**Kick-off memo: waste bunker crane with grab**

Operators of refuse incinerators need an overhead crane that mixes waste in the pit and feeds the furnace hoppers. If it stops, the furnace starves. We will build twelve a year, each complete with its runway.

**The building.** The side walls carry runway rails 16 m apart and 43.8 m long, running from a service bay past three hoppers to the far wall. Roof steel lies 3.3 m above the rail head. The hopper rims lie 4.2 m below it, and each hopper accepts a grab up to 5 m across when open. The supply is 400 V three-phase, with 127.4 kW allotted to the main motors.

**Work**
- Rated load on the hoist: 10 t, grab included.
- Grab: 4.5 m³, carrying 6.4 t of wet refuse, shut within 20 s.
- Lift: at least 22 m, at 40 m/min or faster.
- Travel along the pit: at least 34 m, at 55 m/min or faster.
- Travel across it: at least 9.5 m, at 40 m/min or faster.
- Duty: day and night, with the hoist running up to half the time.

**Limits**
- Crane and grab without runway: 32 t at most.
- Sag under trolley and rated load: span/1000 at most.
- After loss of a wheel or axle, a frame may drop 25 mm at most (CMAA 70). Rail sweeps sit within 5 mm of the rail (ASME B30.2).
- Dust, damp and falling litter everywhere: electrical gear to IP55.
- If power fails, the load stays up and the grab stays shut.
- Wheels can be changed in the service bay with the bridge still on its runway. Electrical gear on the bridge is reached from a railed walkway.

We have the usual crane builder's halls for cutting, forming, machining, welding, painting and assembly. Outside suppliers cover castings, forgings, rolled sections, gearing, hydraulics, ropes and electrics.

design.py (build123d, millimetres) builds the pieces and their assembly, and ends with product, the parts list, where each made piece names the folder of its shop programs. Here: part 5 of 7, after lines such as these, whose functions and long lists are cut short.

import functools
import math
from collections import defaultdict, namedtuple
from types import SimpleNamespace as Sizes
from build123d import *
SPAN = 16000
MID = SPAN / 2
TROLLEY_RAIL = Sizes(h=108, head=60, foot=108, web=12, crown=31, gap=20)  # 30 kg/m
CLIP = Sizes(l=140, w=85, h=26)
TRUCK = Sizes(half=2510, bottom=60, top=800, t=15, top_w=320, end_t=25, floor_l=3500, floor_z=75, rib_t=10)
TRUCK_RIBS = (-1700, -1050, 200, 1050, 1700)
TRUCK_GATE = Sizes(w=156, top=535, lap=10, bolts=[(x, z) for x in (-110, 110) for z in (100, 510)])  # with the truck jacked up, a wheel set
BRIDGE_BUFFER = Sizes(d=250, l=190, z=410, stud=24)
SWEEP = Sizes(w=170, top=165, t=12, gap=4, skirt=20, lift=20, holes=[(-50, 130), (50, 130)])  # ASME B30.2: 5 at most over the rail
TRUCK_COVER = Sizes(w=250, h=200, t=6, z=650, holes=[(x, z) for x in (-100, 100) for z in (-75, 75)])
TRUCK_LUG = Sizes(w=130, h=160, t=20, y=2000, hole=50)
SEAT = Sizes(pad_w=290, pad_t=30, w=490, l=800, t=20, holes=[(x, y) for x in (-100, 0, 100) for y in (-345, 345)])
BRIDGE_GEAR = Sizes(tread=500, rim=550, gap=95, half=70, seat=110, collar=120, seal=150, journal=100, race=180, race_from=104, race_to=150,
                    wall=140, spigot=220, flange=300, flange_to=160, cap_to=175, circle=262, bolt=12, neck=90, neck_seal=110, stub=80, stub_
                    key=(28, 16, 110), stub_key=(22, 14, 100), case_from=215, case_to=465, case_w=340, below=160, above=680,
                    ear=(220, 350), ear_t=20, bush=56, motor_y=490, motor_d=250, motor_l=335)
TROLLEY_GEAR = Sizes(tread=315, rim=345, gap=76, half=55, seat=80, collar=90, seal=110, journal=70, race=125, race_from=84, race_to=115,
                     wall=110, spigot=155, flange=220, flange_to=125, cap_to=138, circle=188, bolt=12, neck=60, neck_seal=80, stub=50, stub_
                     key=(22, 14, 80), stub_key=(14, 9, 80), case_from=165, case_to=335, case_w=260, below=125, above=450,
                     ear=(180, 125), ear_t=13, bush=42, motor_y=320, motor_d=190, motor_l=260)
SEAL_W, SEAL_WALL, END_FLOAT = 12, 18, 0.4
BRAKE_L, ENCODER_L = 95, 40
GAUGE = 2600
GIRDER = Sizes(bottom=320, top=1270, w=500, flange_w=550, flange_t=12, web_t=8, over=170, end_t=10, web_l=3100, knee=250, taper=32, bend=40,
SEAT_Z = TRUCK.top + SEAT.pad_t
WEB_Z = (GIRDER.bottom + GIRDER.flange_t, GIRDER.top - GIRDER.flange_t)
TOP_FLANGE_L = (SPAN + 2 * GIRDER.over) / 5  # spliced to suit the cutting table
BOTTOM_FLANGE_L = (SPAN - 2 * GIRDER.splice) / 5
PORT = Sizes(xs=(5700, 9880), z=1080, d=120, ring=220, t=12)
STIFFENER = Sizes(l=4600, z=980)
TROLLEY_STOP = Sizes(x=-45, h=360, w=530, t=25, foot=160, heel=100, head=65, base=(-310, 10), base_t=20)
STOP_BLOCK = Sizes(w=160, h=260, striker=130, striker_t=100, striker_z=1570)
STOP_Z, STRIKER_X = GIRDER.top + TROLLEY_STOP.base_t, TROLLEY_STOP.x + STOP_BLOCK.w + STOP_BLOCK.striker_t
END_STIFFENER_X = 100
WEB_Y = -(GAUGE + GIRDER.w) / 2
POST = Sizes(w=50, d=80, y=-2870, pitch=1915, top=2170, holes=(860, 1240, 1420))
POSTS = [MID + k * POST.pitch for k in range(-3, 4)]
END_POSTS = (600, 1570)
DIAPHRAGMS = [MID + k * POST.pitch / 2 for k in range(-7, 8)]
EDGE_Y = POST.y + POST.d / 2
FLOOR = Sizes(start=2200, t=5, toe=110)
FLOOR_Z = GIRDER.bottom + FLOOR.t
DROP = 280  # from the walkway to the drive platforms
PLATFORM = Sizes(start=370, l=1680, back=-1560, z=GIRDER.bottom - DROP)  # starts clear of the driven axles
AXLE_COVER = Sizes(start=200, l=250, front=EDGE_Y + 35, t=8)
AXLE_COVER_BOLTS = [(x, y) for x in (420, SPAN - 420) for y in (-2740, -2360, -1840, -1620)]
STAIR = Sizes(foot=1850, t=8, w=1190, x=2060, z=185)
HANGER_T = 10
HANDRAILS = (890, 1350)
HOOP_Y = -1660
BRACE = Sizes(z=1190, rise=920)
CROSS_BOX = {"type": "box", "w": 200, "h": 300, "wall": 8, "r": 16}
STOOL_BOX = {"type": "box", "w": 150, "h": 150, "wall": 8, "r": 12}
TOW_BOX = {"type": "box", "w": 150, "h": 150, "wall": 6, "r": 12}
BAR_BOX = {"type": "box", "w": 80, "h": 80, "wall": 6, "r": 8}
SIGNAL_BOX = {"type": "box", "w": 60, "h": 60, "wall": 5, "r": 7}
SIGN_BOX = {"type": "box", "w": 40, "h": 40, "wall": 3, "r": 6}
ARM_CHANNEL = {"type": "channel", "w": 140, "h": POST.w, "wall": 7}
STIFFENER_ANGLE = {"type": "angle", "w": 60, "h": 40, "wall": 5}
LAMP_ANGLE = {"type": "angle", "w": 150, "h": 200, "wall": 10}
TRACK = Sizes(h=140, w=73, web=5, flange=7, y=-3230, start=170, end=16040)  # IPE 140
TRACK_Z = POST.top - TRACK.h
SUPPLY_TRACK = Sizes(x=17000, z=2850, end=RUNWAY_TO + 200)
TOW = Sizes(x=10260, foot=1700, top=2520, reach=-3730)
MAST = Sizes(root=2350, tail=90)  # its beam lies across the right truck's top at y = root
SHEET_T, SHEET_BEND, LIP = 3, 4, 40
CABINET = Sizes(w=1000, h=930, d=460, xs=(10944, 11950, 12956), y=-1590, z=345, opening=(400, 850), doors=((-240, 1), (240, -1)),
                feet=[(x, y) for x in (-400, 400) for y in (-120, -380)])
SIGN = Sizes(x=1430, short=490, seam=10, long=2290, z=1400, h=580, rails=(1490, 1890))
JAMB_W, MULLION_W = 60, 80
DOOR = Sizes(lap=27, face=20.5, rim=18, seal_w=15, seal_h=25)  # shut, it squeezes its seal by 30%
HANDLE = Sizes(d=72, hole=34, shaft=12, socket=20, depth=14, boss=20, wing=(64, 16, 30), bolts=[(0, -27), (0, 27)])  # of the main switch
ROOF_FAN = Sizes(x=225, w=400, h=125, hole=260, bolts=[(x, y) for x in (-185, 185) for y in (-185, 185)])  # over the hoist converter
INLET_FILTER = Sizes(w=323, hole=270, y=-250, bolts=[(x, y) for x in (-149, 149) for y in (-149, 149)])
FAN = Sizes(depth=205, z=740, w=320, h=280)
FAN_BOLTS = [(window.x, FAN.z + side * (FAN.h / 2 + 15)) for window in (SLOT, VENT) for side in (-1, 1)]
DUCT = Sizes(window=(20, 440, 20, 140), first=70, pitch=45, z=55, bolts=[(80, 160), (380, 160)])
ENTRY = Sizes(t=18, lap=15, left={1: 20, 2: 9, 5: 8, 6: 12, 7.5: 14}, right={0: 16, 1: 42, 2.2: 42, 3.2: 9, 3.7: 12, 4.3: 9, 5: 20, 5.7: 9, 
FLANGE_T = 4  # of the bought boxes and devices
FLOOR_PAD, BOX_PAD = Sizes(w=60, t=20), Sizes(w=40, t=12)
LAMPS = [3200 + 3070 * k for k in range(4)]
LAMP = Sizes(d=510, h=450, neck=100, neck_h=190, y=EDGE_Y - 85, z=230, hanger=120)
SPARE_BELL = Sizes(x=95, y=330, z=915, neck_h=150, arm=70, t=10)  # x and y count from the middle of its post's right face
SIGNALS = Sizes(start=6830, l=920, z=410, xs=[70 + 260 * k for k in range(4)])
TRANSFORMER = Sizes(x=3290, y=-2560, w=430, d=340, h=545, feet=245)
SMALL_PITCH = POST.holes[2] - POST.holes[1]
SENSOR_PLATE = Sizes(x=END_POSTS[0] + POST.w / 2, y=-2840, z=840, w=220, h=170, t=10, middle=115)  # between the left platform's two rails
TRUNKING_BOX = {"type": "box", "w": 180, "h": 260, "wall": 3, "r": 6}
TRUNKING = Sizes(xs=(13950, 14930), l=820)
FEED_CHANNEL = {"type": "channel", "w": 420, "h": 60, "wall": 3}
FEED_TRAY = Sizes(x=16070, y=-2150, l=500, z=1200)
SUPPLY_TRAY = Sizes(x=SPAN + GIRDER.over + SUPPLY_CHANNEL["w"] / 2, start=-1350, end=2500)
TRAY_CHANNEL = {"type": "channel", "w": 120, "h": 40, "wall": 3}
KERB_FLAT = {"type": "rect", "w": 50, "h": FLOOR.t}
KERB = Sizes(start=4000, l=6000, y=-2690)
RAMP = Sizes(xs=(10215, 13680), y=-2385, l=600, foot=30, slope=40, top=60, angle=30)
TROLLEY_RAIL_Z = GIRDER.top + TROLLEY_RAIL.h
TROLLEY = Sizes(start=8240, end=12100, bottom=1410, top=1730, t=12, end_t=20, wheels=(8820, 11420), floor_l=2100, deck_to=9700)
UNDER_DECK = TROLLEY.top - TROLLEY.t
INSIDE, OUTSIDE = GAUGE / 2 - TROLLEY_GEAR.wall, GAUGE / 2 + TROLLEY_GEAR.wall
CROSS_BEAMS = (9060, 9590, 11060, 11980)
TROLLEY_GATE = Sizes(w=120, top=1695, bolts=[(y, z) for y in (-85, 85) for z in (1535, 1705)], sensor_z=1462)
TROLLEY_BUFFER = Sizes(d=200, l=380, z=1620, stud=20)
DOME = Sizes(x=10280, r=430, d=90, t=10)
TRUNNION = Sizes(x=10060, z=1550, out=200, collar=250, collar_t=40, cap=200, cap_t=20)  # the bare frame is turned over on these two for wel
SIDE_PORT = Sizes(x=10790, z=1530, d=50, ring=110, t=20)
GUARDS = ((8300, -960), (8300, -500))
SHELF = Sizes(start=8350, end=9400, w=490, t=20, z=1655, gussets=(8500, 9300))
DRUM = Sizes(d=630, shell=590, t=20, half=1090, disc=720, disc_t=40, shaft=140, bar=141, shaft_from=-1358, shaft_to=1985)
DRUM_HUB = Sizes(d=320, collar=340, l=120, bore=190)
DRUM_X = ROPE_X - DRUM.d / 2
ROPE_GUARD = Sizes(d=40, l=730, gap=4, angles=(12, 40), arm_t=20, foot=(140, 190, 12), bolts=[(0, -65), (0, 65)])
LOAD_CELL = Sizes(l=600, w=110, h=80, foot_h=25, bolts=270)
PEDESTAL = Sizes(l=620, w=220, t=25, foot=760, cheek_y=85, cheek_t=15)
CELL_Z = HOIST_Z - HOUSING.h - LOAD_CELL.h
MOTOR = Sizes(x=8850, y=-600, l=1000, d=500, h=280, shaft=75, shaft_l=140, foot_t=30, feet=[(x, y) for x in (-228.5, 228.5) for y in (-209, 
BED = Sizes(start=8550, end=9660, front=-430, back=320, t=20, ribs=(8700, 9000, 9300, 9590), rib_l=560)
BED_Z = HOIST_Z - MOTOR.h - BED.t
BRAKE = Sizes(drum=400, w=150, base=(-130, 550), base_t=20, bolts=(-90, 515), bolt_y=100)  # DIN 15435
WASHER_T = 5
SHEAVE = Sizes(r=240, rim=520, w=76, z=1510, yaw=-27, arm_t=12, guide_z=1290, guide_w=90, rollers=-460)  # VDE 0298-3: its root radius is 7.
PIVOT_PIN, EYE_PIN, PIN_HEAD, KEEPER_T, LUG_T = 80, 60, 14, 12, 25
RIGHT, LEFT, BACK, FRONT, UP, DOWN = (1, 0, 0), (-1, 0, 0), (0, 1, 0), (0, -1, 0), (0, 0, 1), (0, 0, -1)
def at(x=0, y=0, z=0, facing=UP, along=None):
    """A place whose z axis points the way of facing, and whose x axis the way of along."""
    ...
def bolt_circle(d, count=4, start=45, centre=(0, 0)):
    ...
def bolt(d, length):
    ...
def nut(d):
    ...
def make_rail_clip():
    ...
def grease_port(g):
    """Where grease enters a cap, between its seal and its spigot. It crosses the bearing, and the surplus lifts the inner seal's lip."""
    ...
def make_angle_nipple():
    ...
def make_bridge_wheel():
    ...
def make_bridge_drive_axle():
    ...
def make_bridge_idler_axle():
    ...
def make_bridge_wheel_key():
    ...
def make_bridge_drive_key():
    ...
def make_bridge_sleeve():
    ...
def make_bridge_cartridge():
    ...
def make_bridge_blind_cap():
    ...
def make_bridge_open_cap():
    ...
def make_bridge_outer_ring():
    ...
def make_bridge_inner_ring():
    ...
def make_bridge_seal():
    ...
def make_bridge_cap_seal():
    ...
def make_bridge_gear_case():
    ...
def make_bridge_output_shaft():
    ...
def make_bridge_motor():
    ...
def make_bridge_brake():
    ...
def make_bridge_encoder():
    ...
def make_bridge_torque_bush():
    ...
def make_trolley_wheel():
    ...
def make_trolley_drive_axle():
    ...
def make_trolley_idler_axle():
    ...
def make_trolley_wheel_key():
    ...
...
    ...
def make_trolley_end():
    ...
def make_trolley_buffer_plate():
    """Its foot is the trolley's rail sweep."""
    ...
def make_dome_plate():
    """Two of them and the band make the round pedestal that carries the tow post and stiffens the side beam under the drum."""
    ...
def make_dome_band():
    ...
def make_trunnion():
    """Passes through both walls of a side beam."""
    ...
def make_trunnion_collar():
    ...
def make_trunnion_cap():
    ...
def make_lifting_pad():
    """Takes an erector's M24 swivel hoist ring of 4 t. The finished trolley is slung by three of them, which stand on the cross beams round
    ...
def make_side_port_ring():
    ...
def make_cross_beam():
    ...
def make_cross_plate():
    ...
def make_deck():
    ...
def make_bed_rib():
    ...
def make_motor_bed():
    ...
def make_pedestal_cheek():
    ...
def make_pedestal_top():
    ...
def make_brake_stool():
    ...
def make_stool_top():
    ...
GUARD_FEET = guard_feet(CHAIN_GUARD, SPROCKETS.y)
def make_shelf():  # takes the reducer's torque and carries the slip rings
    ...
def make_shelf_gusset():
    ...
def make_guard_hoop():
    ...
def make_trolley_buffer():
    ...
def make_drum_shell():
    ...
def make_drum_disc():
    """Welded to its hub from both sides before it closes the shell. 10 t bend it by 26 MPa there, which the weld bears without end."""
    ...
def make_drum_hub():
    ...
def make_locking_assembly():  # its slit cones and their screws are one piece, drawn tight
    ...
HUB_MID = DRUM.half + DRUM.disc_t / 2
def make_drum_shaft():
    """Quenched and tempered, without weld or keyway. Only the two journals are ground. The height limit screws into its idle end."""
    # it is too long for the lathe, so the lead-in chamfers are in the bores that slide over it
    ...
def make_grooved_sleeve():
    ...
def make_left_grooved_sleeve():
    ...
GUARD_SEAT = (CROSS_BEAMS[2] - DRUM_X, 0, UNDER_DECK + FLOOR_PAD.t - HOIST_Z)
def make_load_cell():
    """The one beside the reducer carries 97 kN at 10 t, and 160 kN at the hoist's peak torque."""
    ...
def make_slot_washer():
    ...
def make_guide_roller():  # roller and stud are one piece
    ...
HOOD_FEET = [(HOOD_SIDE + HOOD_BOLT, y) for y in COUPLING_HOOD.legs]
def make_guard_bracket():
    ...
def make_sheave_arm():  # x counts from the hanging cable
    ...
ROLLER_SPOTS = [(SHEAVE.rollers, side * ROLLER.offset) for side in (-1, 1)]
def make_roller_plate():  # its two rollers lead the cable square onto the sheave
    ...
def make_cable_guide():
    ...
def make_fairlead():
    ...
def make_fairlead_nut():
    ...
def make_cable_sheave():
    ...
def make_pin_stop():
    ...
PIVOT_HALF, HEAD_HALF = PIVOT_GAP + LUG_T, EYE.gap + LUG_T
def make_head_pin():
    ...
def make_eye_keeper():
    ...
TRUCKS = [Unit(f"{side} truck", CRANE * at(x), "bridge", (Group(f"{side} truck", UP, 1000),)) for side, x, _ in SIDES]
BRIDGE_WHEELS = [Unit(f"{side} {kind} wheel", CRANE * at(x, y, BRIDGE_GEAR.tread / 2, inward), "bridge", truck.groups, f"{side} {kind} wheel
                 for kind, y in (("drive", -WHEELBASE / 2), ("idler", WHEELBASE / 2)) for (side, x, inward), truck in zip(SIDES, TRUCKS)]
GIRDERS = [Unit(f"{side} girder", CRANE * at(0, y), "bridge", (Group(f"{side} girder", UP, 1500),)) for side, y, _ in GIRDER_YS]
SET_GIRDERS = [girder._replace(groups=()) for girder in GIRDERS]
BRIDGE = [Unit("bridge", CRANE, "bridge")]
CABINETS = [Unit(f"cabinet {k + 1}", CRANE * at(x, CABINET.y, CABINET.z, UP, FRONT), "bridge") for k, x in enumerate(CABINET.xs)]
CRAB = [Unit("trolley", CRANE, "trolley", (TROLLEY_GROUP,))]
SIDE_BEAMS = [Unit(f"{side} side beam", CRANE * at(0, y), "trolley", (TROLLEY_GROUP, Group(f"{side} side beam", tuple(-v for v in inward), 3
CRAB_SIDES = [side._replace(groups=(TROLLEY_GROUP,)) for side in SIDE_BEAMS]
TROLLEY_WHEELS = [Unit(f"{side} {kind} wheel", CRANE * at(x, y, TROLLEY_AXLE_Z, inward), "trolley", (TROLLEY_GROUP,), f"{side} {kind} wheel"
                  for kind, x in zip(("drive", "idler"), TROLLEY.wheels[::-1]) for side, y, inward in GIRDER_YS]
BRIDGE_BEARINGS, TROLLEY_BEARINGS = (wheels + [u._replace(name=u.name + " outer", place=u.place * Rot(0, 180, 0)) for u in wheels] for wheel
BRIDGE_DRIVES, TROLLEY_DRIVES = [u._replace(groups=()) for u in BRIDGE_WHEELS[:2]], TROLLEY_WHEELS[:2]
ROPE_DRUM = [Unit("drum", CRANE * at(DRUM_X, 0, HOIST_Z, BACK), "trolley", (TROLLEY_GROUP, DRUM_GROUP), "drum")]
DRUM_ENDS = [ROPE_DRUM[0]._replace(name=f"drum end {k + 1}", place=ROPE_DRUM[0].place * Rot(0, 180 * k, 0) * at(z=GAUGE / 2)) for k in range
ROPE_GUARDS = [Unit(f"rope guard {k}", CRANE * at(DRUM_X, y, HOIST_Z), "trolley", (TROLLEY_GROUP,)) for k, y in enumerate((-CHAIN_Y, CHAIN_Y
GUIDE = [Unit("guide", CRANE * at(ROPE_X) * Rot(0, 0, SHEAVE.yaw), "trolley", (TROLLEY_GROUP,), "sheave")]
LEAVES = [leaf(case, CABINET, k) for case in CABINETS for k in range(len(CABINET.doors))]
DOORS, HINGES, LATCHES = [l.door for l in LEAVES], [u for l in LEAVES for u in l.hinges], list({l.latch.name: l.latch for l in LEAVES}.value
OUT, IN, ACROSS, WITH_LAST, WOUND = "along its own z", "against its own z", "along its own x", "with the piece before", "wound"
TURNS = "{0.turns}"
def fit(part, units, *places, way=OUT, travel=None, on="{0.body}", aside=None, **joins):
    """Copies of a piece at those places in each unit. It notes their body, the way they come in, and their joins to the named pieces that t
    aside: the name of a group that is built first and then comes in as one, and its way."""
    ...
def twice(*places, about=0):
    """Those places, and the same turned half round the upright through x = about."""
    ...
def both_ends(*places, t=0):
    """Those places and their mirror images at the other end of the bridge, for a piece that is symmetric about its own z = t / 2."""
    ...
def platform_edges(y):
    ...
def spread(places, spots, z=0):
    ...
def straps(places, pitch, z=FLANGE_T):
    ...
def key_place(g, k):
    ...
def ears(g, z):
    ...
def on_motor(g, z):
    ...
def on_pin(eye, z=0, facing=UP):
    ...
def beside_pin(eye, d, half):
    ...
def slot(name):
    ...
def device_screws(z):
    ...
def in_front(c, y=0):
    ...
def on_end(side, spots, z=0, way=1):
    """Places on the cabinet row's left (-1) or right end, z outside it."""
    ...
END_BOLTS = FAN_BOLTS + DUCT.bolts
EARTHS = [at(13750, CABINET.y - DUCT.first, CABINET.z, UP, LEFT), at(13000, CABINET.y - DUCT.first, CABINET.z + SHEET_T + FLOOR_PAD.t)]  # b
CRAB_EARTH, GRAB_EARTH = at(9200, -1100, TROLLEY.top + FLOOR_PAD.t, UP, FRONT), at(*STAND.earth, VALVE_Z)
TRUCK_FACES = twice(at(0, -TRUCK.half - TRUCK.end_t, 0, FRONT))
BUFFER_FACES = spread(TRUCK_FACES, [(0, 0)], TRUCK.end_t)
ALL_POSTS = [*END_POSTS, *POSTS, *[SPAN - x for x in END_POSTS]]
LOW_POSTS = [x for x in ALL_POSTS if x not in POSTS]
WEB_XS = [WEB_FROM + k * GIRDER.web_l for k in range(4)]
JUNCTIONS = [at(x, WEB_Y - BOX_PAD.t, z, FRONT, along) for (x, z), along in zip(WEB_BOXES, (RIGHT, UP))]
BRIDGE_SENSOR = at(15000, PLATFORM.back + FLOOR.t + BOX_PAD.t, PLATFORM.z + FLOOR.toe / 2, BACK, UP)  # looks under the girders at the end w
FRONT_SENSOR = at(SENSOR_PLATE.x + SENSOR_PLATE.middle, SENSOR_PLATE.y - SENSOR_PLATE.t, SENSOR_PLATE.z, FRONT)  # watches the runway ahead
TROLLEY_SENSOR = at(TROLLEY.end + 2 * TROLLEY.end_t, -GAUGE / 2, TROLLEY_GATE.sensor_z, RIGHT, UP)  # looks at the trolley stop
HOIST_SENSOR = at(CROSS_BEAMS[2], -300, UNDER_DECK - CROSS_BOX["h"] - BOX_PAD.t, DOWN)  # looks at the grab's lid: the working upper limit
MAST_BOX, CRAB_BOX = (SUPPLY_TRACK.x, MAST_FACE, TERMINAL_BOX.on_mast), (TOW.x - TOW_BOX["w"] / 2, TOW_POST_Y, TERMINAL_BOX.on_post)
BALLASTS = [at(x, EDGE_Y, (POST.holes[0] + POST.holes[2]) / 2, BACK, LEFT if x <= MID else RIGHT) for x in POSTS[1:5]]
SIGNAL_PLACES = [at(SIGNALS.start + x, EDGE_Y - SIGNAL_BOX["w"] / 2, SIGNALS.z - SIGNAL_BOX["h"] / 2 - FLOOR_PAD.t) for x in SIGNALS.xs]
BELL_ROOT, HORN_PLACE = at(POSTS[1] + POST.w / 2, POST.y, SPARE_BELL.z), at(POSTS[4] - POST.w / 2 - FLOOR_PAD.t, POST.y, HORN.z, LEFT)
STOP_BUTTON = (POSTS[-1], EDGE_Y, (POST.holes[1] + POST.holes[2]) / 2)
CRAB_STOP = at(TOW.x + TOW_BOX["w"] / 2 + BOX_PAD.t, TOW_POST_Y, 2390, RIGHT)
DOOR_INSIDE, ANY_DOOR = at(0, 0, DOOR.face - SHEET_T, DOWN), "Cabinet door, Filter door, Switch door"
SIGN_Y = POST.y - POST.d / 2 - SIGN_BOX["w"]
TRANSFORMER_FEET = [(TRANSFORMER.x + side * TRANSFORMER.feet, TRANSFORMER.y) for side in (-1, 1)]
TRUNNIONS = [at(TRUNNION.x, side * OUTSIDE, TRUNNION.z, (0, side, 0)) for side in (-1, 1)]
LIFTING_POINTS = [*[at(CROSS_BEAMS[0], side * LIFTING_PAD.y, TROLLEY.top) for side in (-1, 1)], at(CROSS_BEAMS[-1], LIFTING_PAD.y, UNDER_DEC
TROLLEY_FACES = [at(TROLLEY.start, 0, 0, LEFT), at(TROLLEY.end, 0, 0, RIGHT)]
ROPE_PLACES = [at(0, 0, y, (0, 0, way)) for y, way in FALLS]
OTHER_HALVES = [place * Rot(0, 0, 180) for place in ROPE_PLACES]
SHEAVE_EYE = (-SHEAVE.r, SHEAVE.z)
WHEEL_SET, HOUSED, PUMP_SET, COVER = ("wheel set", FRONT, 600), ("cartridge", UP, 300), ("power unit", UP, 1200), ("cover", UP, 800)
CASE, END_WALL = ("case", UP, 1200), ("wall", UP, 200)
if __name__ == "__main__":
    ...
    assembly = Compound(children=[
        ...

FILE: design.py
        *fit(make_truck_diaphragm(), TRUCKS, *[at(0, y + TRUCK.rib_t / 2, 0, FRONT) for y in TRUCK_RIBS], way=DOWN, weld="Truck top"),  # Truck diaphragm
        *fit(make_truck_side(), TRUCKS, *twice(at(TRUCK_INSIDE, 0, 0, RIGHT), at(-BRIDGE_GEAR.wall, 0, 0, RIGHT)), way=DOWN, weld="Truck top, Truck diaphragm, Truck side"),  # Truck side
        *fit(make_truck_bottom(), TRUCKS, at(z=TRUCK.floor_z), way=DOWN, travel=50, weld="Truck side"),  # Truck bottom
        *fit(make_truck_drop_lug(), TRUCKS, *twice(at(0, -TRUCK.floor_l / 2, 0, FRONT)), way=DOWN, weld="Truck side, Truck bottom"),  # Truck drop lug
        *fit(make_truck_end(), TRUCKS, *twice(at(0, -TRUCK.half, 0, FRONT)), weld="Truck side, Truck top"),  # Truck end
        *fit(make_seat_pad(), TRUCKS, *twice(at(0, GAUGE / 2, TRUCK.top)), weld="Truck top"),  # Seat pad
        *fit(make_truck_lug(), TRUCKS, *twice(at(0, -TRUCK_LUG.y, TRUCK.top, FRONT)), way=UP, weld="Truck top"),  # Truck lug
        *fit(make_bridge_drive_axle(), BRIDGE_WHEELS[:2], on=TURNS, aside=WHEEL_SET),  # Bridge drive axle
        *fit(make_bridge_idler_axle(), BRIDGE_WHEELS[2:], on=TURNS, aside=WHEEL_SET),  # Bridge idler axle
        *fit(make_bridge_wheel_key(), BRIDGE_WHEELS, key_place(BRIDGE_GEAR, 0), way=RIGHT, on=TURNS, aside=WHEEL_SET),  # Bridge wheel key
        *fit(make_bridge_wheel(), BRIDGE_WHEELS, travel=450, on=TURNS, aside=WHEEL_SET, press="Bridge drive axle, Bridge idler axle"),  # Bridge wheel
        *fit(make_bridge_sleeve(), BRIDGE_WHEELS, travel=300, on=TURNS, aside=WHEEL_SET),  # Bridge sleeve
        *fit(make_bridge_cartridge(), BRIDGE_BEARINGS, aside=HOUSED),  # Bridge cartridge
        *fit(make_bridge_seal(), BRIDGE_BEARINGS, at(z=BRIDGE_GEAR.race_from - SEAL_WALL), way=DOWN, aside=HOUSED, press="Bridge cartridge"),  # Bridge seal
        *fit(make_bridge_outer_ring(), BRIDGE_BEARINGS, at(z=BRIDGE_GEAR.race_from), travel=300),  # Bridge outer ring
        *fit(make_bridge_inner_ring(), BRIDGE_BEARINGS, at(z=BRIDGE_GEAR.race_from), way=WITH_LAST, on=TURNS, press="Bridge drive axle, Bridge idler axle"),  # Bridge inner ring
        *fit(make_bridge_open_cap(), BRIDGE_BEARINGS[:2], travel=300),  # Bridge open cap
        *fit(make_bridge_blind_cap(), BRIDGE_BEARINGS[2:]),  # Bridge blind cap
        *fit(make_bridge_cap_seal(), BRIDGE_BEARINGS[:2], at(0, 0, BRIDGE_GEAR.cap_to, DOWN), way=UP, travel=300, press="Bridge open cap"),  # Bridge cap seal
        *fit(make_angle_nipple(), BRIDGE_BEARINGS, at(*grease_port(BRIDGE_GEAR), BRIDGE_GEAR.cap_to)),  # Angle nipple
        *fit(bolt(12, 50), BRIDGE_BEARINGS, *spread([at()], bolt_circle(BRIDGE_GEAR.circle), BRIDGE_GEAR.cap_to)),  # Bolt M12x50
        *fit(make_truck_cover(), TRUCKS, *spread(TRUCK_FACES, [(0, TRUCK_COVER.z)])),  # Truck cover
        *fit(make_truck_buffer_plate(), TRUCKS, *TRUCK_FACES),  # Truck buffer plate
        *fit(bolt(12, 40), TRUCKS, *spread(BUFFER_FACES, TRUCK_GATE.bolts)),  # Bolt M12x40
        *fit(bolt(12, 25), TRUCKS, *spread(spread(TRUCK_FACES, [(0, TRUCK_COVER.z)]), TRUCK_COVER.holes, TRUCK_COVER.t)),  # Bolt M12x25
        *fit(make_rail_sweep(), TRUCKS, *BUFFER_FACES),  # Rail sweep
        *fit(make_slot_washer(), TRUCKS, *spread(BUFFER_FACES, SWEEP.holes, SWEEP.t)),  # Slot washer
        *fit(bolt(12, 40), TRUCKS, *spread(BUFFER_FACES, SWEEP.holes, SWEEP.t + WASHER_T)),  # Bolt M12x40
        *fit(make_bridge_buffer(), TRUCKS, *spread(BUFFER_FACES, [(0, BRIDGE_BUFFER.z)])),  # Bridge buffer

        *fit(make_top_flange(), GIRDERS, *[at(k * TOP_FLANGE_L - GIRDER.over, 0, WEB_Z[1]) for k in range(5)], weld="Top flange"),  # Top flange
        *fit(make_diaphragm(), GIRDERS, *[at(x + 2 * GIRDER.web_t, 0, 0, RIGHT) for x in DIAPHRAGMS], way=DOWN, weld="Top flange"),  # Diaphragm
        *fit(make_web(), GIRDERS, *[at(x, GIRDER.w / 2, 0, FRONT) for x in WEB_XS], *[at(x, -GIRDER_INSIDE, 0, FRONT) for x in WEB_XS[::3]], way=DOWN, weld="Top flange, Diaphragm, Web"),  # Web
        *fit(make_left_port_web(), GIRDERS, at(WEB_XS[1], -GIRDER_INSIDE, 0, FRONT), way=DOWN, weld="Top flange, Diaphragm, Web"),  # Left port web
        *fit(make_right_port_web(), GIRDERS, at(WEB_XS[2], -GIRDER_INSIDE, 0, FRONT), way=DOWN, weld="Top flange, Diaphragm, Web, Left port web"),  # Right port web
        *fit(make_end_web(), GIRDERS, *twice(at(0, GIRDER.w / 2, 0, FRONT), at(0, -GIRDER_INSIDE, 0, FRONT), about=MID), way=DOWN, weld="Top flange, Diaphragm, Web"),  # End web
        *fit(make_web_stiffener(), GIRDERS, *[Pos(MID + k * STIFFENER.l, 0) * p for k in (-1, 0, 1) for p in twice(at(-STIFFENER.l / 2, GIRDER_INSIDE - STIFFENER_ANGLE["w"], STIFFENER.z))],
             way=RIGHT, travel=SPAN, weld="Web, End web, Left port web, Right port web"),  # Web stiffener
        *fit(make_end_diaphragm(), GIRDERS, *twice(at(facing=LEFT), about=MID), way=DOWN, weld="Top flange, End web"),  # End diaphragm
        *fit(make_bottom_flange(), GIRDERS, *[at(GIRDER.splice + k * BOTTOM_FLANGE_L, 0, GIRDER.bottom) for k in range(5)], way=DOWN,
             weld="Bottom flange, Web, End web, Left port web, Right port web"),  # Bottom flange
        *fit(make_end_flange(), GIRDERS, *twice(at(), about=MID), way=DOWN, weld="End web, Bottom flange"),  # End flange
        *fit(make_girder_end(), GIRDERS, *twice(at(GIRDER.end_t - GIRDER.over, 0, 0, LEFT), about=MID), weld="End web, End flange, Top flange"),  # Girder end
        *fit(make_end_stiffener(), GIRDERS, *[Pos(x, 0) * p for x in (END_STIFFENER_X, SPAN - END_STIFFENER_X) for p in twice(at(-GIRDER.flange_t / 2, 0, 0, RIGHT))],
             travel=100, weld="End web, Top flange"),  # End stiffener
        *fit(make_seat_plate(), GIRDERS, *twice(at(z=SEAT_Z), about=MID), way=DOWN, weld="End flange"),  # Seat plate
        *fit(make_port_ring(), GIRDERS, *[at(x, -GIRDER.w / 2, PORT.z, FRONT) for x in PORT.xs], weld="Left port web, Right port web"),  # Port ring
        *fit(make_trolley_rail(), GIRDERS, at(TROLLEY_RAIL.gap, 0, GIRDER.top, RIGHT), way=UP, travel=500),  # Trolley rail
        *fit(make_stop_base(), GIRDERS, *twice(at(z=GIRDER.top), about=MID), weld="Top flange"),  # Stop base
        *fit(make_stop_face(), GIRDERS, *twice(at(TROLLEY_STOP.x, 0, STOP_Z, LEFT), about=MID), way=UP, weld="Stop base"),  # Stop face
        *fit(make_stop_rib(), GIRDERS, *twice(*[at(TROLLEY_STOP.x - TROLLEY_STOP.t, (TROLLEY_STOP.t + side * (GIRDER.w - GIRDER.web_t)) / 2, STOP_Z, FRONT) for side in (-1, 1)], about=MID),
             way=UP, weld="Stop base, Stop face"),  # Stop rib
        *fit(make_stop_block(), GIRDERS, *twice(at(TROLLEY_STOP.x + STOP_BLOCK.w / 2, 0, STOP_Z + TROLLEY_STOP.h, RIGHT, DOWN), about=MID), weld="Stop face"),  # Stop block
        *fit(make_stop_striker(), GIRDERS, *twice(at(TROLLEY_STOP.x + STOP_BLOCK.w, 0, STOP_BLOCK.striker_z, RIGHT), about=MID), weld="Stop block"),  # Stop striker
        *fit(make_rail_clip(), GIRDERS, *[Pos(x, 0) * p for x in (300, *DIAPHRAGMS, SPAN - 300) for p in twice(at(-CLIP.l / 2, TROLLEY_RAIL.foot / 2, GIRDER.top, RIGHT))],
             way=UP, travel=150, weld="Top flange", clamp="Trolley rail"),  # Rail clip
        *fit(bolt(24, 45), SET_GIRDERS, *spread(twice(at(z=SEAT_Z), about=MID), SEAT.holes, SEAT.t)),  # Bolt M24x45
        *fit(make_shear_bar(), SET_GIRDERS, *twice(*twice(at(0, -SEAT.l / 2, TRUCK.top, FRONT)), about=MID), way=UP, weld="Truck top"),  # Shear bar

        *fit(make_short_hanger(), BRIDGE, *both_ends(at(END_POSTS[1], -GAUGE / 2, PLATFORM.z, RIGHT), t=HANGER_T), way=DOWN, weld="Bottom flange"),  # Short hanger
        *fit(make_long_hanger(), BRIDGE, *both_ends(at(END_POSTS[0], -GAUGE / 2, PLATFORM.z, RIGHT), t=HANGER_T), way=DOWN, weld="End flange"),  # Long hanger
        *fit(make_outrigger(), BRIDGE, *[at(x - POST.w / 2, EDGE_Y, (GIRDER.bottom if x in POSTS else PLATFORM.z) - DROP / 2, RIGHT) for x in ALL_POSTS], way=DOWN,
             weld="Bottom flange, Short hanger, Long hanger"),  # Outrigger
        *fit(make_floor_plate(), BRIDGE, *[at(FLOOR.start + k * FLOOR_L, 0, GIRDER.bottom) for k in range(4)], weld="Outrigger, Bottom flange, Floor plate"),  # Floor plate
        *fit(make_platform_toe_board(), BRIDGE, *platform_edges(PLATFORM.back), way=FRONT, travel=1400, weld="Outrigger"),  # Platform toe board
        *fit(make_platform_plate(), BRIDGE, *both_ends(at(PLATFORM.start, 0, PLATFORM.z), t=FLOOR.t), way=FRONT, weld="Outrigger, Platform toe board"),  # Platform plate
        *fit(make_stringer(), BRIDGE, *both_ends(*[at(0, EDGE_Y + 30 + y, 0, FRONT) for y in (0, STAIR.w + STAIR.t)], t=STAIR.t), way=UP, weld="Platform plate"),  # Stringer
        *fit(make_step(), BRIDGE, *[at(x, EDGE_Y + 30, STAIR.z, DOWN, BACK) for x in (STAIR.x, SPAN - STAIR.x)], way=UP, travel=300, weld="Stringer"),  # Step
        *fit(make_toe_board(), BRIDGE, *[at(x, EDGE_Y + FLOOR.t / 2, GIRDER.bottom + FLOOR.toe / 2, FRONT) for x in (FLOOR.start, MID)], weld="Floor plate, Toe board"),  # Toe board
        *fit(make_platform_toe_board(), BRIDGE, *platform_edges(EDGE_Y), way=UP, weld="Platform plate"),  # Platform toe board
        *fit(make_post(), BRIDGE, *[at(x, POST.y, PLATFORM.z, BACK, UP) for x in POSTS], way=FRONT, weld="Outrigger, Toe board"),  # Post
        *fit(make_end_post(), BRIDGE, *[at(x, POST.y, PLATFORM.z - DROP, BACK, UP) for x in LOW_POSTS], way=FRONT, weld="Outrigger, Platform toe board"),  # End post
        *fit(make_post_collar(), BRIDGE, *[at(x, EDGE_Y, GIRDER.bottom if x in POSTS else PLATFORM.z) for x in ALL_POSTS], way=FRONT, weld="Post, End post"),  # Post collar
        *fit(make_handrail(), BRIDGE, *[at(x + POST.w / 2, POST.y, z) for x in POSTS[:-1] for z in HANDRAILS], way=FRONT, travel=POST.d, weld="Post"),  # Handrail
        *fit(make_platform_handrail(), BRIDGE, *both_ends(*[at(END_POSTS[0] + POST.w / 2, POST.y, z - DROP) for z in HANDRAILS]), way=FRONT, travel=POST.d, weld="End post"),  # Platform handrail
        *fit(make_stair_handrail(), BRIDGE, *both_ends(*[at(END_POSTS[1] + POST.w / 2, POST.y, z - DROP, FRONT, (STAIR_BAY, 0, DROP)) for z in HANDRAILS]), way=FRONT, travel=POST.d,
             weld="End post, Post"),  # Stair handrail
        *fit(make_handrail_end(), BRIDGE, *both_ends(at(END_POSTS[0] - POST.w / 2, POST.y, HANDRAILS[1] - DROP, FRONT)), way=FRONT, travel=POST.d, weld="End post"),  # Handrail end
        *fit(make_post_brace(), BRIDGE, at(END_POSTS[0] + POST.w / 2, POST.y, BRACE.z, FRONT, (END_BAY, 0, BRACE.rise)), travel=POST.d, weld="End post"),  # Post brace
        *fit(make_access_hoop(), BRIDGE, at(0, HOOP_Y, 0, FRONT), way=(-0.1, 0, 1), travel=1500, weld="Seat plate"),  # Access hoop
        *fit(make_track_arm(), BRIDGE, *[at(x - POST.w / 2, EDGE_Y, POST.top + ARM_CHANNEL["w"] / 2, RIGHT, FRONT) for x in ALL_POSTS], way=UP, weld="Post, End post"),  # Track arm
        *fit(make_festoon_track(), BRIDGE, at(TRACK.start, TRACK.y, TRACK_Z, RIGHT), way=DOWN, weld="Track arm"),  # Festoon track
        *fit(make_mast_beam(), BRIDGE, at(SPAN, MAST.root, TRUCK.top + TOW_BOX["h"] / 2, UP, MAST_REACH) * at(-MAST.tail), weld="Truck top"),  # Mast beam
        *fit(make_tow_mast(), BRIDGE, at(SUPPLY_TRACK.x, MAST_FACE + BAR_BOX["h"] / 2, MAST_FOOT, FRONT, UP), way=BACK, weld="Mast beam"),  # Tow mast
        *fit(make_supply_tray(), BRIDGE, at(SUPPLY_TRAY.x, SUPPLY_TRAY.start, MAST_FOOT, UP, BACK), way=RIGHT, weld="Girder end, Mast beam"),  # Supply tray
        *fit(make_lamp_hanger(), BRIDGE, *[at(x + LAMP.hanger / 2, EDGE_Y, LAMP.z, UP, LEFT) for x in LAMPS], way=FRONT, weld="Toe board"),  # Lamp hanger
        *fit(make_floor_pad(), BRIDGE, HORN_PLACE * at(z=-FLOOR_PAD.t), weld="Post"),  # Floor pad
        *fit(make_signal_bar(), BRIDGE, at(SIGNALS.start, EDGE_Y - SIGNAL_BOX["w"] / 2, SIGNALS.z, DOWN), way=FRONT, weld="Toe board"),  # Signal bar
        *fit(make_floor_pad(), BRIDGE, *SIGNAL_PLACES, way=DOWN, weld="Signal bar"),  # Floor pad

        *fit(make_floor_pad(), BRIDGE, *spread([at()], TRANSFORMER_FEET, FLOOR_Z), EARTHS[0] * at(z=-FLOOR_PAD.t), weld="Floor plate"),  # Floor pad
        *fit(make_floor_pad(), CABINETS, *[at(-depth, y, -FLOOR_PAD.t) for y, depth in CABINET.feet], weld="Floor plate"),  # Floor pad
        *fit(make_box_pad(), BRIDGE, *straps([*JUNCTIONS, BRIDGE_SENSOR], SMALL_PITCH, -BOX_PAD.t), weld="End web, Platform toe board"),  # Box pad
        *fit(make_sensor_plate(), BRIDGE, at(SENSOR_PLATE.x, SENSOR_PLATE.y, SENSOR_PLATE.z, FRONT, UP), weld="End post"),  # Sensor plate
        *fit(make_box_pad(), BRIDGE, *spread([at()], AXLE_COVER_BOLTS, PLATFORM.z - BOX_PAD.t), way=DOWN, weld="Platform plate"),  # Box pad
        *fit(make_trunking(), BRIDGE, *[at(x, WEB_Y - TRUNKING_BOX["w"] / 2, CABINET.z + FAN.z) for x in TRUNKING.xs], way=FRONT, weld="End web"),  # Trunking
        *fit(make_tray_post(), BRIDGE, at(FEED_TRAY.x, FEED_TRAY.y - FEED_TRAY.l / 2, TRUCK.top, BACK, UP), way=UP, weld="Truck top"),  # Tray post
        *fit(make_feed_tray(), BRIDGE, at(FEED_TRAY.x, FEED_TRAY.y, FEED_TRAY.z - FEED_CHANNEL["wall"], UP, FRONT), weld="Tray post"),  # Feed tray
        *fit(make_cable_kerb(), BRIDGE, at(KERB.start, KERB.y, FLOOR_Z + KERB_FLAT["w"] / 2, FRONT), way=UP, weld="Floor plate"),  # Cable kerb
        *fit(make_bell_bracket(), BRIDGE, BELL_ROOT, way=RIGHT, weld="Post"),  # Bell bracket
        *fit(make_cable_ramp(), BRIDGE, *[at(x, RAMP.y, FLOOR_Z) for x in RAMP.xs], weld="Floor plate"),  # Cable ramp
        *fit(make_sign_rail(), BRIDGE, *[at(SIGN.x, SIGN_Y + SIGN_BOX["w"] / 2, z) for z in SIGN.rails], way=FRONT, weld="Post, End post"),  # Sign rail
        *fit(make_short_sign(), BRIDGE, at(SIGN.x, SIGN_Y, SIGN.z, FRONT), weld="Sign rail"),  # Short sign
        *fit(make_long_sign(), BRIDGE, at(SIGN.x + SIGN.short + SIGN.seam, SIGN_Y, SIGN.z, FRONT), weld="Sign rail"),  # Long sign
        *fit(make_cabinet_shell(), CABINETS[::2], aside=CASE),  # Cabinet shell
        *fit(make_converter_shell(), CABINETS[1:2], aside=CASE),  # Converter shell
        *fit(make_cabinet_side(), CABINETS, *[at(0, y, 0, FRONT) for y in (-CABINET.w / 2, CABINET.w / 2 + SHEET_T)], way=RIGHT, aside=CASE,
             weld="Cabinet shell, Converter shell, Cabinet side"),  # Cabinet side
        *fit(make_box_pad(), BRIDGE, *device_screws(-BOX_PAD.t), weld="Cabinet shell, Converter shell"),  # Box pad
        *fit(make_floor_pad(), BRIDGE, EARTHS[1] * at(z=-FLOOR_PAD.t), weld="Cabinet shell"),  # Floor pad
        *fit(make_cabinet_jamb(), CABINETS, *[in_front(CABINET, side * (CABINET.w - JAMB_W) / 2) for side in (-1, 1)], weld="Cabinet side"),  # Cabinet jamb
        *fit(make_cabinet_mullion(), CABINETS, in_front(CABINET), weld="Cabinet shell, Converter shell"),  # Cabinet mullion
        *fit(make_earth_lug(), BRIDGE, *EARTHS),  # Earth lug
        *fit(bolt(12, 20), BRIDGE, *spread(EARTHS, [(0, 0)], FLANGE_T)),  # Bolt M12x20
        *fit(bolt(12, 20), CABINETS, *[at(-depth, y, SHEET_T) for y, depth in CABINET.feet]),  # Bolt M12x20

        *fit(make_axle_cover(), BRIDGE, *both_ends(at(AXLE_COVER.start, 0, PLATFORM.z + FLOOR.t), t=AXLE_COVER.t), way=UP, travel=FLOOR.toe + 20),  # Axle cover
        *fit(bolt(6, 20), BRIDGE, *spread([at()], AXLE_COVER_BOLTS, PLATFORM.z + FLOOR.t + AXLE_COVER.t)),  # Bolt M6x20
        *fit(make_bridge_drive_key(), BRIDGE_DRIVES, key_place(BRIDGE_GEAR, 1), way=RIGHT, on=TURNS),  # Bridge drive key
        *fit(make_bridge_torque_bush(), BRIDGE_DRIVES, *ears(BRIDGE_GEAR, 0)),  # Bridge torque bush
        *fit(make_bridge_gear_case(), BRIDGE_DRIVES, travel=150),  # Bridge gear case
        *fit(make_bridge_output_shaft(), BRIDGE_DRIVES, way=WITH_LAST, on=TURNS),  # Bridge output shaft
        *fit(make_bridge_motor(), BRIDGE_DRIVES, on_motor(BRIDGE_GEAR, 0), way=WITH_LAST),  # Bridge motor
        *fit(make_bridge_brake(), BRIDGE_DRIVES, on_motor(BRIDGE_GEAR, BRIDGE_GEAR.motor_l), way=WITH_LAST),  # Bridge brake
        *fit(make_bridge_encoder(), BRIDGE_DRIVES, on_motor(BRIDGE_GEAR, BRIDGE_GEAR.motor_l + BRAKE_L), way=WITH_LAST),  # Bridge encoder
        *fit(bolt(12, 110), BRIDGE_DRIVES, *ears(BRIDGE_GEAR, BRIDGE_GEAR.case_from + BRIDGE_GEAR.ear_t)),  # Bolt M12x110
        *fit(bolt(12, 30), BRIDGE_DRIVES, at(z=BRIDGE_GEAR.stub_to + KEEPER_T), travel=160, on=TURNS),  # Bolt M12x30
        *fit(make_left_gland_plate(), CABINETS[:1], *on_end(-1, [(0, 0)]), way=UP, travel=CABINET.h + 300),  # Left gland plate
        *fit(make_cabinet_fan(), CABINETS[:1], *on_end(-1, [(0, 0)])),  # Cabinet fan
        *fit(make_right_gland_plate(), CABINETS[2:], *on_end(1, [(0, 0)], ENTRY.t, -1), way=IN),  # Right gland plate
        *fit(make_festoon_gland_plate(), CABINETS[2:], *on_end(1, [(0, 0)], ENTRY.t, -1), way=IN),  # Festoon gland plate
        *fit(make_outlet_filter(), CABINETS[2:], *on_end(1, [(0, 0)], ENTRY.t, -1), way=IN),  # Outlet filter
        *fit(bolt(6, 16), CABINETS[:1], *on_end(-1, FAN_BOLTS, -SHEET_T, -1)),  # Bolt M6x16
        *fit(bolt(6, 30), CABINETS[:1], *on_end(-1, DUCT.bolts, ENTRY.t)),  # Bolt M6x30
        *fit(bolt(6, 30), CABINETS[2:], *on_end(1, END_BOLTS, ENTRY.t)),  # Bolt M6x30
        *fit(nut(6), CABINETS[:1], *on_end(-1, DUCT.bolts, -SHEET_T, -1)),  # Nut M6
        *fit(nut(6), CABINETS[2:], *on_end(1, END_BOLTS, -SHEET_T, -1)),  # Nut M6
        *fit(make_roof_fan(), CABINETS[1:2], at(*ROOF_SPOT)),  # Roof fan
        *fit(bolt(6, 16), CABINETS[1:2], *spread([at(*ROOF_SPOT)], ROOF_FAN.bolts, FLANGE_T)),  # Bolt M6x16
        *fit(nut(6), CABINETS[1:2], *spread([at(*ROOF_SPOT, DOWN)], ROOF_FAN.bolts, SHEET_T)),  # Nut M6
        *fit(make_controller(), BRIDGE, slot("controller"), travel=500),  # Controller
        *fit(make_safety_relay(), BRIDGE, slot("safety relay"), travel=500),  # Safety relay
        *fit(make_power_supply(), BRIDGE, slot("power supply"), travel=500),  # Power supply
        *fit(make_bridge_converter(), BRIDGE, slot("bridge converter"), travel=500),  # Bridge converter
        *fit(make_trolley_converter(), BRIDGE, slot("trolley converter"), travel=500),  # Trolley converter
        *fit(make_branch_fuses(), BRIDGE, slot("branch fuses"), travel=500),  # Branch fuses
        *fit(make_hoist_converter(), BRIDGE, slot("hoist converter"), travel=500),  # Hoist converter
        *fit(make_contactor(), BRIDGE, slot("contactor"), travel=500),  # Contactor
        *fit(make_main_switch(), BRIDGE, slot("main switch"), travel=500),  # Main switch
        *fit(make_service_breakers(), BRIDGE, slot("service breakers"), travel=500),  # Service breakers
        *fit(make_terminal_strip(), BRIDGE, slot("terminal strip"), travel=500),  # Terminal strip
        *fit(bolt(6, 12), BRIDGE, *device_screws(FLANGE_T)),  # Bolt M6x12
        *fit(make_cabinet_door(), [*DOORS[:2], DOORS[5]], on=TURNS),  # Cabinet door
        *fit(make_filter_door(), DOORS[2:4], on=TURNS),  # Filter door
        *fit(make_switch_door(), DOORS[4:5], on=TURNS),  # Switch door
        *fit(make_door_grip(), [l.grip for l in LEAVES], on=TURNS, weld=ANY_DOOR),  # Door grip
        *fit(make_hinge_leaf(), HINGES, way=LEFT, on=TURNS, weld=ANY_DOOR),  # Hinge leaf
        *fit(make_hinge_base(), HINGES, way=WITH_LAST, weld="Cabinet jamb"),  # Hinge base
        *fit(make_cabinet_gasket(), DOORS, DOOR_INSIDE, on=TURNS, glue=ANY_DOOR),  # Cabinet gasket
        *fit(make_inlet_filter(), DOORS[2:4], at(0, INLET_FILTER.y, DOOR.face), on=TURNS),  # Inlet filter
        *fit(bolt(6, 30), DOORS[2:4], *spread([at(0, INLET_FILTER.y, DOOR.face)], INLET_FILTER.bolts, ENTRY.t), on=TURNS),  # Bolt M6x30
        *fit(nut(6), DOORS[2:4], *spread([at(0, INLET_FILTER.y) * DOOR_INSIDE], INLET_FILTER.bolts), on=TURNS),  # Nut M6
        *fit(make_switch_handle(), DOORS[4:5], at(*HANDLE_SPOT, DOOR.face), on=TURNS),  # Switch handle
        *fit(bolt(6, 12), DOORS[4:5], *spread([at(*HANDLE_SPOT) * DOOR_INSIDE], HANDLE.bolts), on=TURNS),  # Bolt M6x12
        *fit(make_latch_post(), LATCHES, weld="Cabinet mullion"),  # Latch post
        *fit(make_latch_wing(), LATCHES, at(z=DOOR.face), way=WITH_LAST, on=TURNS),  # Latch wing
        *fit(make_transformer(), BRIDGE, at(TRANSFORMER.x, TRANSFORMER.y, CABINET.z)),  # Transformer
        *fit(bolt(12, 20), BRIDGE, *spread([at()], TRANSFORMER_FEET, CABINET.z + 6)),  # Bolt M12x20
        *fit(make_ballast_box(), BRIDGE, *BALLASTS[:2], BALLASTS[3]),  # Ballast box
        *fit(make_cast_ballast(), BRIDGE, BALLASTS[2]),  # Cast ballast
        *fit(make_junction_box(), BRIDGE, *JUNCTIONS),  # Junction box
        *fit(make_stop_button(), BRIDGE, at(*STOP_BUTTON, BACK)),  # Stop button
        *fit(make_limit_sensor(), BRIDGE, BRIDGE_SENSOR, FRONT_SENSOR),  # Limit sensor
        *fit(make_terminal_box(), BRIDGE, at(*MAST_BOX, FRONT)),  # Terminal box
        *fit(bolt(6, 12), BRIDGE, *straps(BALLASTS, POST.holes[2] - POST.holes[0]), *straps([*JUNCTIONS, at(*STOP_BUTTON, BACK), BRIDGE_SENSOR, FRONT_SENSOR], SMALL_PITCH),
             *straps([at(*MAST_BOX, FRONT)], TERMINAL_BOX.pitch)),  # Bolt M6x12
        *fit(make_floodlight(), BRIDGE, *[at(x, LAMP.y, LAMP.z) for x in LAMPS], way=DOWN),  # Floodlight
        *fit(bolt(12, 30), BRIDGE, *[at(x, LAMP.y, LAMP.z + LAMP_ANGLE["wall"]) for x in LAMPS]),  # Bolt M12x30
        *fit(make_spare_bell(), BRIDGE, BELL_ROOT * at(SPARE_BELL.x, SPARE_BELL.y), way=BACK),  # Spare bell
        *fit(bolt(12, 30), BRIDGE, BELL_ROOT * at(SPARE_BELL.x, SPARE_BELL.y, SPARE_BELL.t)),  # Bolt M12x30
        *fit(make_horn(), BRIDGE, HORN_PLACE),  # Horn
        *fit(make_signal_lamp(), BRIDGE, *SIGNAL_PLACES, way=DOWN),  # Signal lamp

        *fit(make_cross_beam(), CRAB, *[at(x, -INSIDE, UNDER_DECK - CROSS_BOX["h"] / 2, UP, BACK) for x in CROSS_BEAMS[:1]]),  # Cross beam
        *fit(make_trolley_top(), SIDE_BEAMS, at(z=UNDER_DECK)),  # Trolley top
        *fit(make_trolley_side(), SIDE_BEAMS, *[at(0, y, 0, FRONT) for y in (TROLLEY_GEAR.wall, TROLLEY.t - TROLLEY_GEAR.wall)], way=DOWN, weld="Trolley top, Cross beam"),  # Trolley side
        *fit(make_trolley_bottom(), SIDE_BEAMS, at(sum(TROLLEY.wheels) / 2, 0, TROLLEY.bottom + TROLLEY.t), way=DOWN, travel=50, weld="Trolley side"),  # Trolley bottom
        *fit(make_trolley_drop_lug(), SIDE_BEAMS, *twice(at((sum(TROLLEY.wheels) + TROLLEY.floor_l) / 2, 0, TROLLEY_RAIL_Z, RIGHT), about=sum(TROLLEY.wheels) / 2),
             way=DOWN, weld="Trolley side, Trolley bottom"),  # Trolley drop lug
        *fit(make_trolley_end(), SIDE_BEAMS, *TROLLEY_FACES, weld="Trolley side, Trolley top"),  # Trolley end
        *fit(make_cross_beam(), CRAB, *[at(x, -INSIDE, UNDER_DECK - CROSS_BOX["h"] / 2, UP, BACK) for x in CROSS_BEAMS[1:]], way=DOWN, travel=350, weld="Trolley side"),  # Cross beam
        *fit(make_cross_plate(), CRAB, at(TROLLEY.start, 0, 0, RIGHT), way=DOWN, weld="Trolley side"),  # Cross plate
        *fit(make_deck(), CRAB, at(z=UNDER_DECK), weld="Trolley top, Cross beam, Cross plate"),  # Deck
        *fit(make_lifting_pad(), CRAB, *LIFTING_POINTS, weld="Deck, Cross beam"),  # Lifting pad
        *fit(make_bed_rib(), CRAB, *[at(x, BED.front + 20, 0, RIGHT) for x in BED.ribs], way=UP, weld="Deck"),  # Bed rib
        *fit(make_motor_bed(), CRAB, at(z=BED_Z), weld="Bed rib"),  # Motor bed
        *fit(make_pedestal_cheek(), CRAB_SIDES, *twice(at(DRUM_X, PEDESTAL.cheek_y, 0, FRONT), about=DRUM_X), way=UP, weld="Trolley top"),  # Pedestal cheek
        *fit(make_pedestal_top(), CRAB_SIDES, at(DRUM_X, 0, CELL_Z - PEDESTAL.t), weld="Pedestal cheek"),  # Pedestal top
        *fit(make_guard_bracket(), CRAB, at(*GUARD_FEET[1]) * at(z=-SHELF.t), way=BACK, weld="Pedestal top"),  # Guard bracket
        *fit(make_brake_stool(), CRAB_SIDES[1:], at(MOTOR.x + BRAKE.base[0], 0, TROLLEY.top + STOOL_BOX["h"] / 2), weld="Trolley top"),  # Brake stool
        *fit(make_stool_top(), CRAB_SIDES[1:], at(MOTOR.x, 0, BED_Z), weld="Brake stool"),  # Stool top
        *fit(make_shelf_gusset(), CRAB, *[at(x, OUTSIDE, 0, RIGHT) for x in SHELF.gussets], way=BACK, weld="Trolley side"),  # Shelf gusset
        *fit(make_shelf(), CRAB, at(z=SHELF.z), way=BACK, weld="Trolley side, Shelf gusset"),  # Shelf
        *fit(make_sheave_arm(), GUIDE, *[at(0, y, 0, FRONT) for y in (HEAD_HALF, SHEAVE.arm_t - HEAD_HALF)], way=UP, weld="Cross beam"),  # Sheave arm
        *fit(make_cable_guide(), GUIDE, at(z=SHEAVE.guide_z), way=DOWN, weld="Sheave arm"),  # Cable guide
        *fit(make_roller_plate(), GUIDE, at(z=UNDER_DECK), weld="Sheave arm"),  # Roller plate
        *fit(make_pin_stop(), GUIDE, beside_pin(SHEAVE_EYE, EYE_PIN, HEAD_HALF), weld="Sheave arm"),  # Pin stop
        *fit(make_guard_hoop(), CRAB, *[at(x, y, TROLLEY.top, RIGHT) for x, y in GUARDS], way=UP, weld="Deck"),  # Guard hoop
        *fit(make_dome_plate(), CRAB, at(0, -OUTSIDE, 0, FRONT), weld="Trolley side, Pedestal top"),  # Dome plate
        *fit(make_dome_band(), CRAB, at(0, -OUTSIDE - DOME.d / 2), way=FRONT, weld="Dome plate"),  # Dome band
        *fit(make_dome_plate(), CRAB, at(0, DOME.t - DOME.d - OUTSIDE, 0, FRONT), weld="Dome band"),  # Dome plate
        *fit(make_trunnion(), CRAB, *[place * at(0, 0, -2 * TROLLEY_GEAR.wall, RIGHT, UP) for place in TRUNNIONS], way=ACROSS, weld="Trolley side, Dome plate"),  # Trunnion
        *fit(make_trunnion_collar(), CRAB, TRUNNIONS[0] * at(z=DOME.d), TRUNNIONS[1], travel=TRUNNION.out, weld="Trunnion"),  # Trunnion collar
        *fit(make_trunnion_cap(), CRAB, *spread(TRUNNIONS, [(0, 0)], TRUNNION.out), weld="Trunnion"),  # Trunnion cap
        *fit(make_side_port_ring(), CRAB, *[at(SIDE_PORT.x, side * OUTSIDE, SIDE_PORT.z, (0, side, 0)) for side in (-1, 1)], weld="Trolley side"),  # Side port ring
        *fit(make_tow_post(), CRAB, at(TOW.x, TOW_POST_Y, TOW.foot, LEFT, UP), way=FRONT, weld="Dome plate"),  # Tow post
        *fit(make_side_tray(), CRAB, at(TROLLEY.deck_to, TRAY_CHANNEL["w"] / 2 - INSIDE, UNDER_DECK), weld="Trolley top, Cross beam"),  # Side tray
        *fit(make_cross_tray(), CRAB, at(CROSS_TRAY.x + TRAY_CHANNEL["w"] / 2, -CROSS_TRAY.l / 2, CROSS_TRAY.z, UP, BACK), way=RIGHT, weld="Cross beam"),  # Cross tray
        *fit(make_box_pad(), CRAB, *straps([HOIST_SENSOR, CRAB_STOP], SMALL_PITCH, -BOX_PAD.t), weld="Cross beam, Tow post"),  # Box pad
        *fit(make_floor_pad(), CRAB, CRAB_EARTH * at(z=-FLOOR_PAD.t), weld="Deck"),  # Floor pad
        *fit(make_floor_pad(), CRAB, *spread([at()], HOOD_FEET, TROLLEY.top), weld="Deck"),  # Floor pad
        *fit(make_floor_pad(), ROPE_GUARDS, *spread([at(*GUARD_SEAT)], ROPE_GUARD.bolts, -FLOOR_PAD.t), weld="Cross beam"),  # Floor pad
        *fit(make_trolley_drive_axle(), TROLLEY_WHEELS[:2], on=TURNS, aside=WHEEL_SET),  # Trolley drive axle
        *fit(make_trolley_idler_axle(), TROLLEY_WHEELS[2:], on=TURNS, aside=WHEEL_SET),  # Trolley idler axle
        *fit(make_trolley_wheel_key(), TROLLEY_WHEELS, key_place(TROLLEY_GEAR, 0), way=RIGHT, on=TURNS, aside=WHEEL_SET),  # Trolley wheel key
        *fit(make_trolley_wheel(), TROLLEY_WHEELS, travel=450, on=TURNS, aside=WHEEL_SET, press="Trolley drive axle, Trolley idler axle"),  # Trolley wheel
        *fit(make_trolley_sleeve(), TROLLEY_WHEELS, travel=300, on=TURNS, aside=WHEEL_SET),  # Trolley sleeve
        *fit(make_trolley_cartridge(), TROLLEY_BEARINGS, aside=HOUSED),  # Trolley cartridge
        *fit(make_trolley_seal(), TROLLEY_BEARINGS, at(z=TROLLEY_GEAR.race_from - SEAL_WALL), way=DOWN, aside=HOUSED, press="Trolley cartridge"),  # Trolley seal
        *fit(make_trolley_outer_ring(), TROLLEY_BEARINGS, at(z=TROLLEY_GEAR.race_from), travel=300),  # Trolley outer ring
        *fit(make_trolley_inner_ring(), TROLLEY_BEARINGS, at(z=TROLLEY_GEAR.race_from), way=WITH_LAST, on=TURNS, press="Trolley drive axle, Trolley idler axle"),  # Trolley inner ring
        *fit(make_trolley_open_cap(), TROLLEY_BEARINGS[:2], travel=300),  # Trolley open cap
        *fit(make_trolley_blind_cap(), TROLLEY_BEARINGS[2:]),  # Trolley blind cap
        *fit(make_trolley_cap_seal(), TROLLEY_BEARINGS[:2], at(0, 0, TROLLEY_GEAR.cap_to, DOWN), way=UP, travel=300, press="Trolley open cap"),  # Trolley cap seal
        *fit(make_angle_nipple(), TROLLEY_BEARINGS, at(*grease_port(TROLLEY_GEAR), TROLLEY_GEAR.cap_to)),  # Angle nipple
        *fit(bolt(12, 40), TROLLEY_BEARINGS, *spread([at()], bolt_circle(TROLLEY_GEAR.circle), TROLLEY_GEAR.cap_to)),  # Bolt M12x40
        *fit(make_trolley_drive_key(), TROLLEY_DRIVES, key_place(TROLLEY_GEAR, 1), way=RIGHT, on=TURNS),  # Trolley drive key
        *fit(make_trolley_torque_bush(), TROLLEY_DRIVES, *ears(TROLLEY_GEAR, 0)),  # Trolley torque bush
        *fit(make_trolley_gear_case(), TROLLEY_DRIVES, travel=150),  # Trolley gear case
        *fit(make_trolley_output_shaft(), TROLLEY_DRIVES, way=WITH_LAST, on=TURNS),  # Trolley output shaft
        *fit(make_trolley_motor(), TROLLEY_DRIVES, on_motor(TROLLEY_GEAR, 0), way=WITH_LAST),  # Trolley motor
        *fit(make_trolley_brake(), TROLLEY_DRIVES, on_motor(TROLLEY_GEAR, TROLLEY_GEAR.motor_l), way=WITH_LAST),  # Trolley brake
        *fit(make_trolley_encoder(), TROLLEY_DRIVES, on_motor(TROLLEY_GEAR, TROLLEY_GEAR.motor_l + BRAKE_L), way=WITH_LAST),  # Trolley encoder
        *fit(bolt(12, 80), TROLLEY_DRIVES, *ears(TROLLEY_GEAR, TROLLEY_GEAR.case_from + TROLLEY_GEAR.ear_t)),  # Bolt M12x80
        *fit(bolt(12, 30), TROLLEY_DRIVES, at(z=TROLLEY_GEAR.stub_to + KEEPER_T), travel=100, on=TURNS),  # Bolt M12x30
        *fit(make_trolley_buffer_plate(), CRAB_SIDES, *spread(TROLLEY_FACES, [(0, 0)], TROLLEY.end_t)),  # Trolley buffer plate
        *fit(bolt(12, 35), CRAB_SIDES, *spread(TROLLEY_FACES, TROLLEY_GATE.bolts, 2 * TROLLEY.end_t)),  # Bolt M12x35
        *fit(make_trolley_buffer(), CRAB_SIDES, *spread(TROLLEY_FACES, [(0, TROLLEY_BUFFER.z)], 2 * TROLLEY.end_t)),  # Trolley buffer
        *fit(make_limit_sensor(), CRAB, TROLLEY_SENSOR, HOIST_SENSOR),  # Limit sensor
        *fit(make_stop_button(), CRAB, CRAB_STOP),  # Stop button
        *fit(bolt(6, 12), CRAB, *straps([TROLLEY_SENSOR, HOIST_SENSOR, CRAB_STOP], SMALL_PITCH)),  # Bolt M6x12
        *fit(make_fairlead(), GUIDE, at(z=SHEAVE.guide_z), travel=400),  # Fairlead
        *fit(make_fairlead_nut(), GUIDE, at(0, 0, SHEAVE.guide_z, DOWN), travel=60),  # Fairlead nut
        *fit(make_guide_roller(), GUIDE, *spread([at()], ROLLER_SPOTS, UNDER_DECK + SHELF.t)),  # Guide roller
        *fit(make_cable_sheave(), GUIDE, on_pin(SHEAVE_EYE), way=(-0.7, 0, -0.7), on=TURNS),  # Cable sheave
        *fit(make_head_pin(), GUIDE, on_pin(SHEAVE_EYE)),  # Head pin
        *fit(make_eye_keeper(), GUIDE, on_pin(SHEAVE_EYE, -HEAD_HALF, DOWN)),  # Eye keeper
        *fit(bolt(16, 40), GUIDE, on_pin(SHEAVE_EYE, -HEAD_HALF - KEEPER_T, DOWN)),  # Bolt M16x40
        *fit(make_load_cell(), CRAB_SIDES, at(DRUM_X, 0, CELL_Z)),  # Load cell
        *fit(bolt(20, 50), CRAB_SIDES, *[at(DRUM_X + side * LOAD_CELL.bolts, 0, CELL_Z + LOAD_CELL.foot_h) for side in (-1, 1)]),  # Bolt M20x50

        *fit(make_drum_shell(), ROPE_DRUM, on=TURNS),  # Drum shell
        *fit(make_grooved_sleeve(), ROPE_DRUM, *ROPE_PLACES[::2], way=FRONT, on=TURNS, weld="Drum shell"),  # Grooved sleeve
        *fit(make_grooved_sleeve(), ROPE_DRUM, *OTHER_HALVES[::2], way=BACK, on=TURNS, weld="Drum shell"),  # Grooved sleeve
        *fit(make_left_grooved_sleeve(), ROPE_DRUM, *ROPE_PLACES[1::2], way=BACK, on=TURNS, weld="Drum shell"),  # Left grooved sleeve
        *fit(make_left_grooved_sleeve(), ROPE_DRUM, *OTHER_HALVES[1::2], way=FRONT, on=TURNS, weld="Drum shell"),  # Left grooved sleeve
        *fit(make_drum_hub(), DRUM_ENDS, at(z=HUB_MID - GAUGE / 2), on=TURNS, aside=END_WALL),  # Drum hub
        *fit(make_drum_disc(), DRUM_ENDS, at(z=DRUM.half - GAUGE / 2), travel=DRUM_HUB.l, on=TURNS, aside=END_WALL, weld="Drum hub, Drum shell"),  # Drum disc
        *fit(make_drum_shaft(), ROPE_DRUM, on=TURNS),  # Drum shaft

        *fit(make_locking_assembly(), DRUM_ENDS, at(z=HUB_MID - GAUGE / 2), travel=1000, on=TURNS, press="Drum shaft, Drum hub"),  # Locking assembly
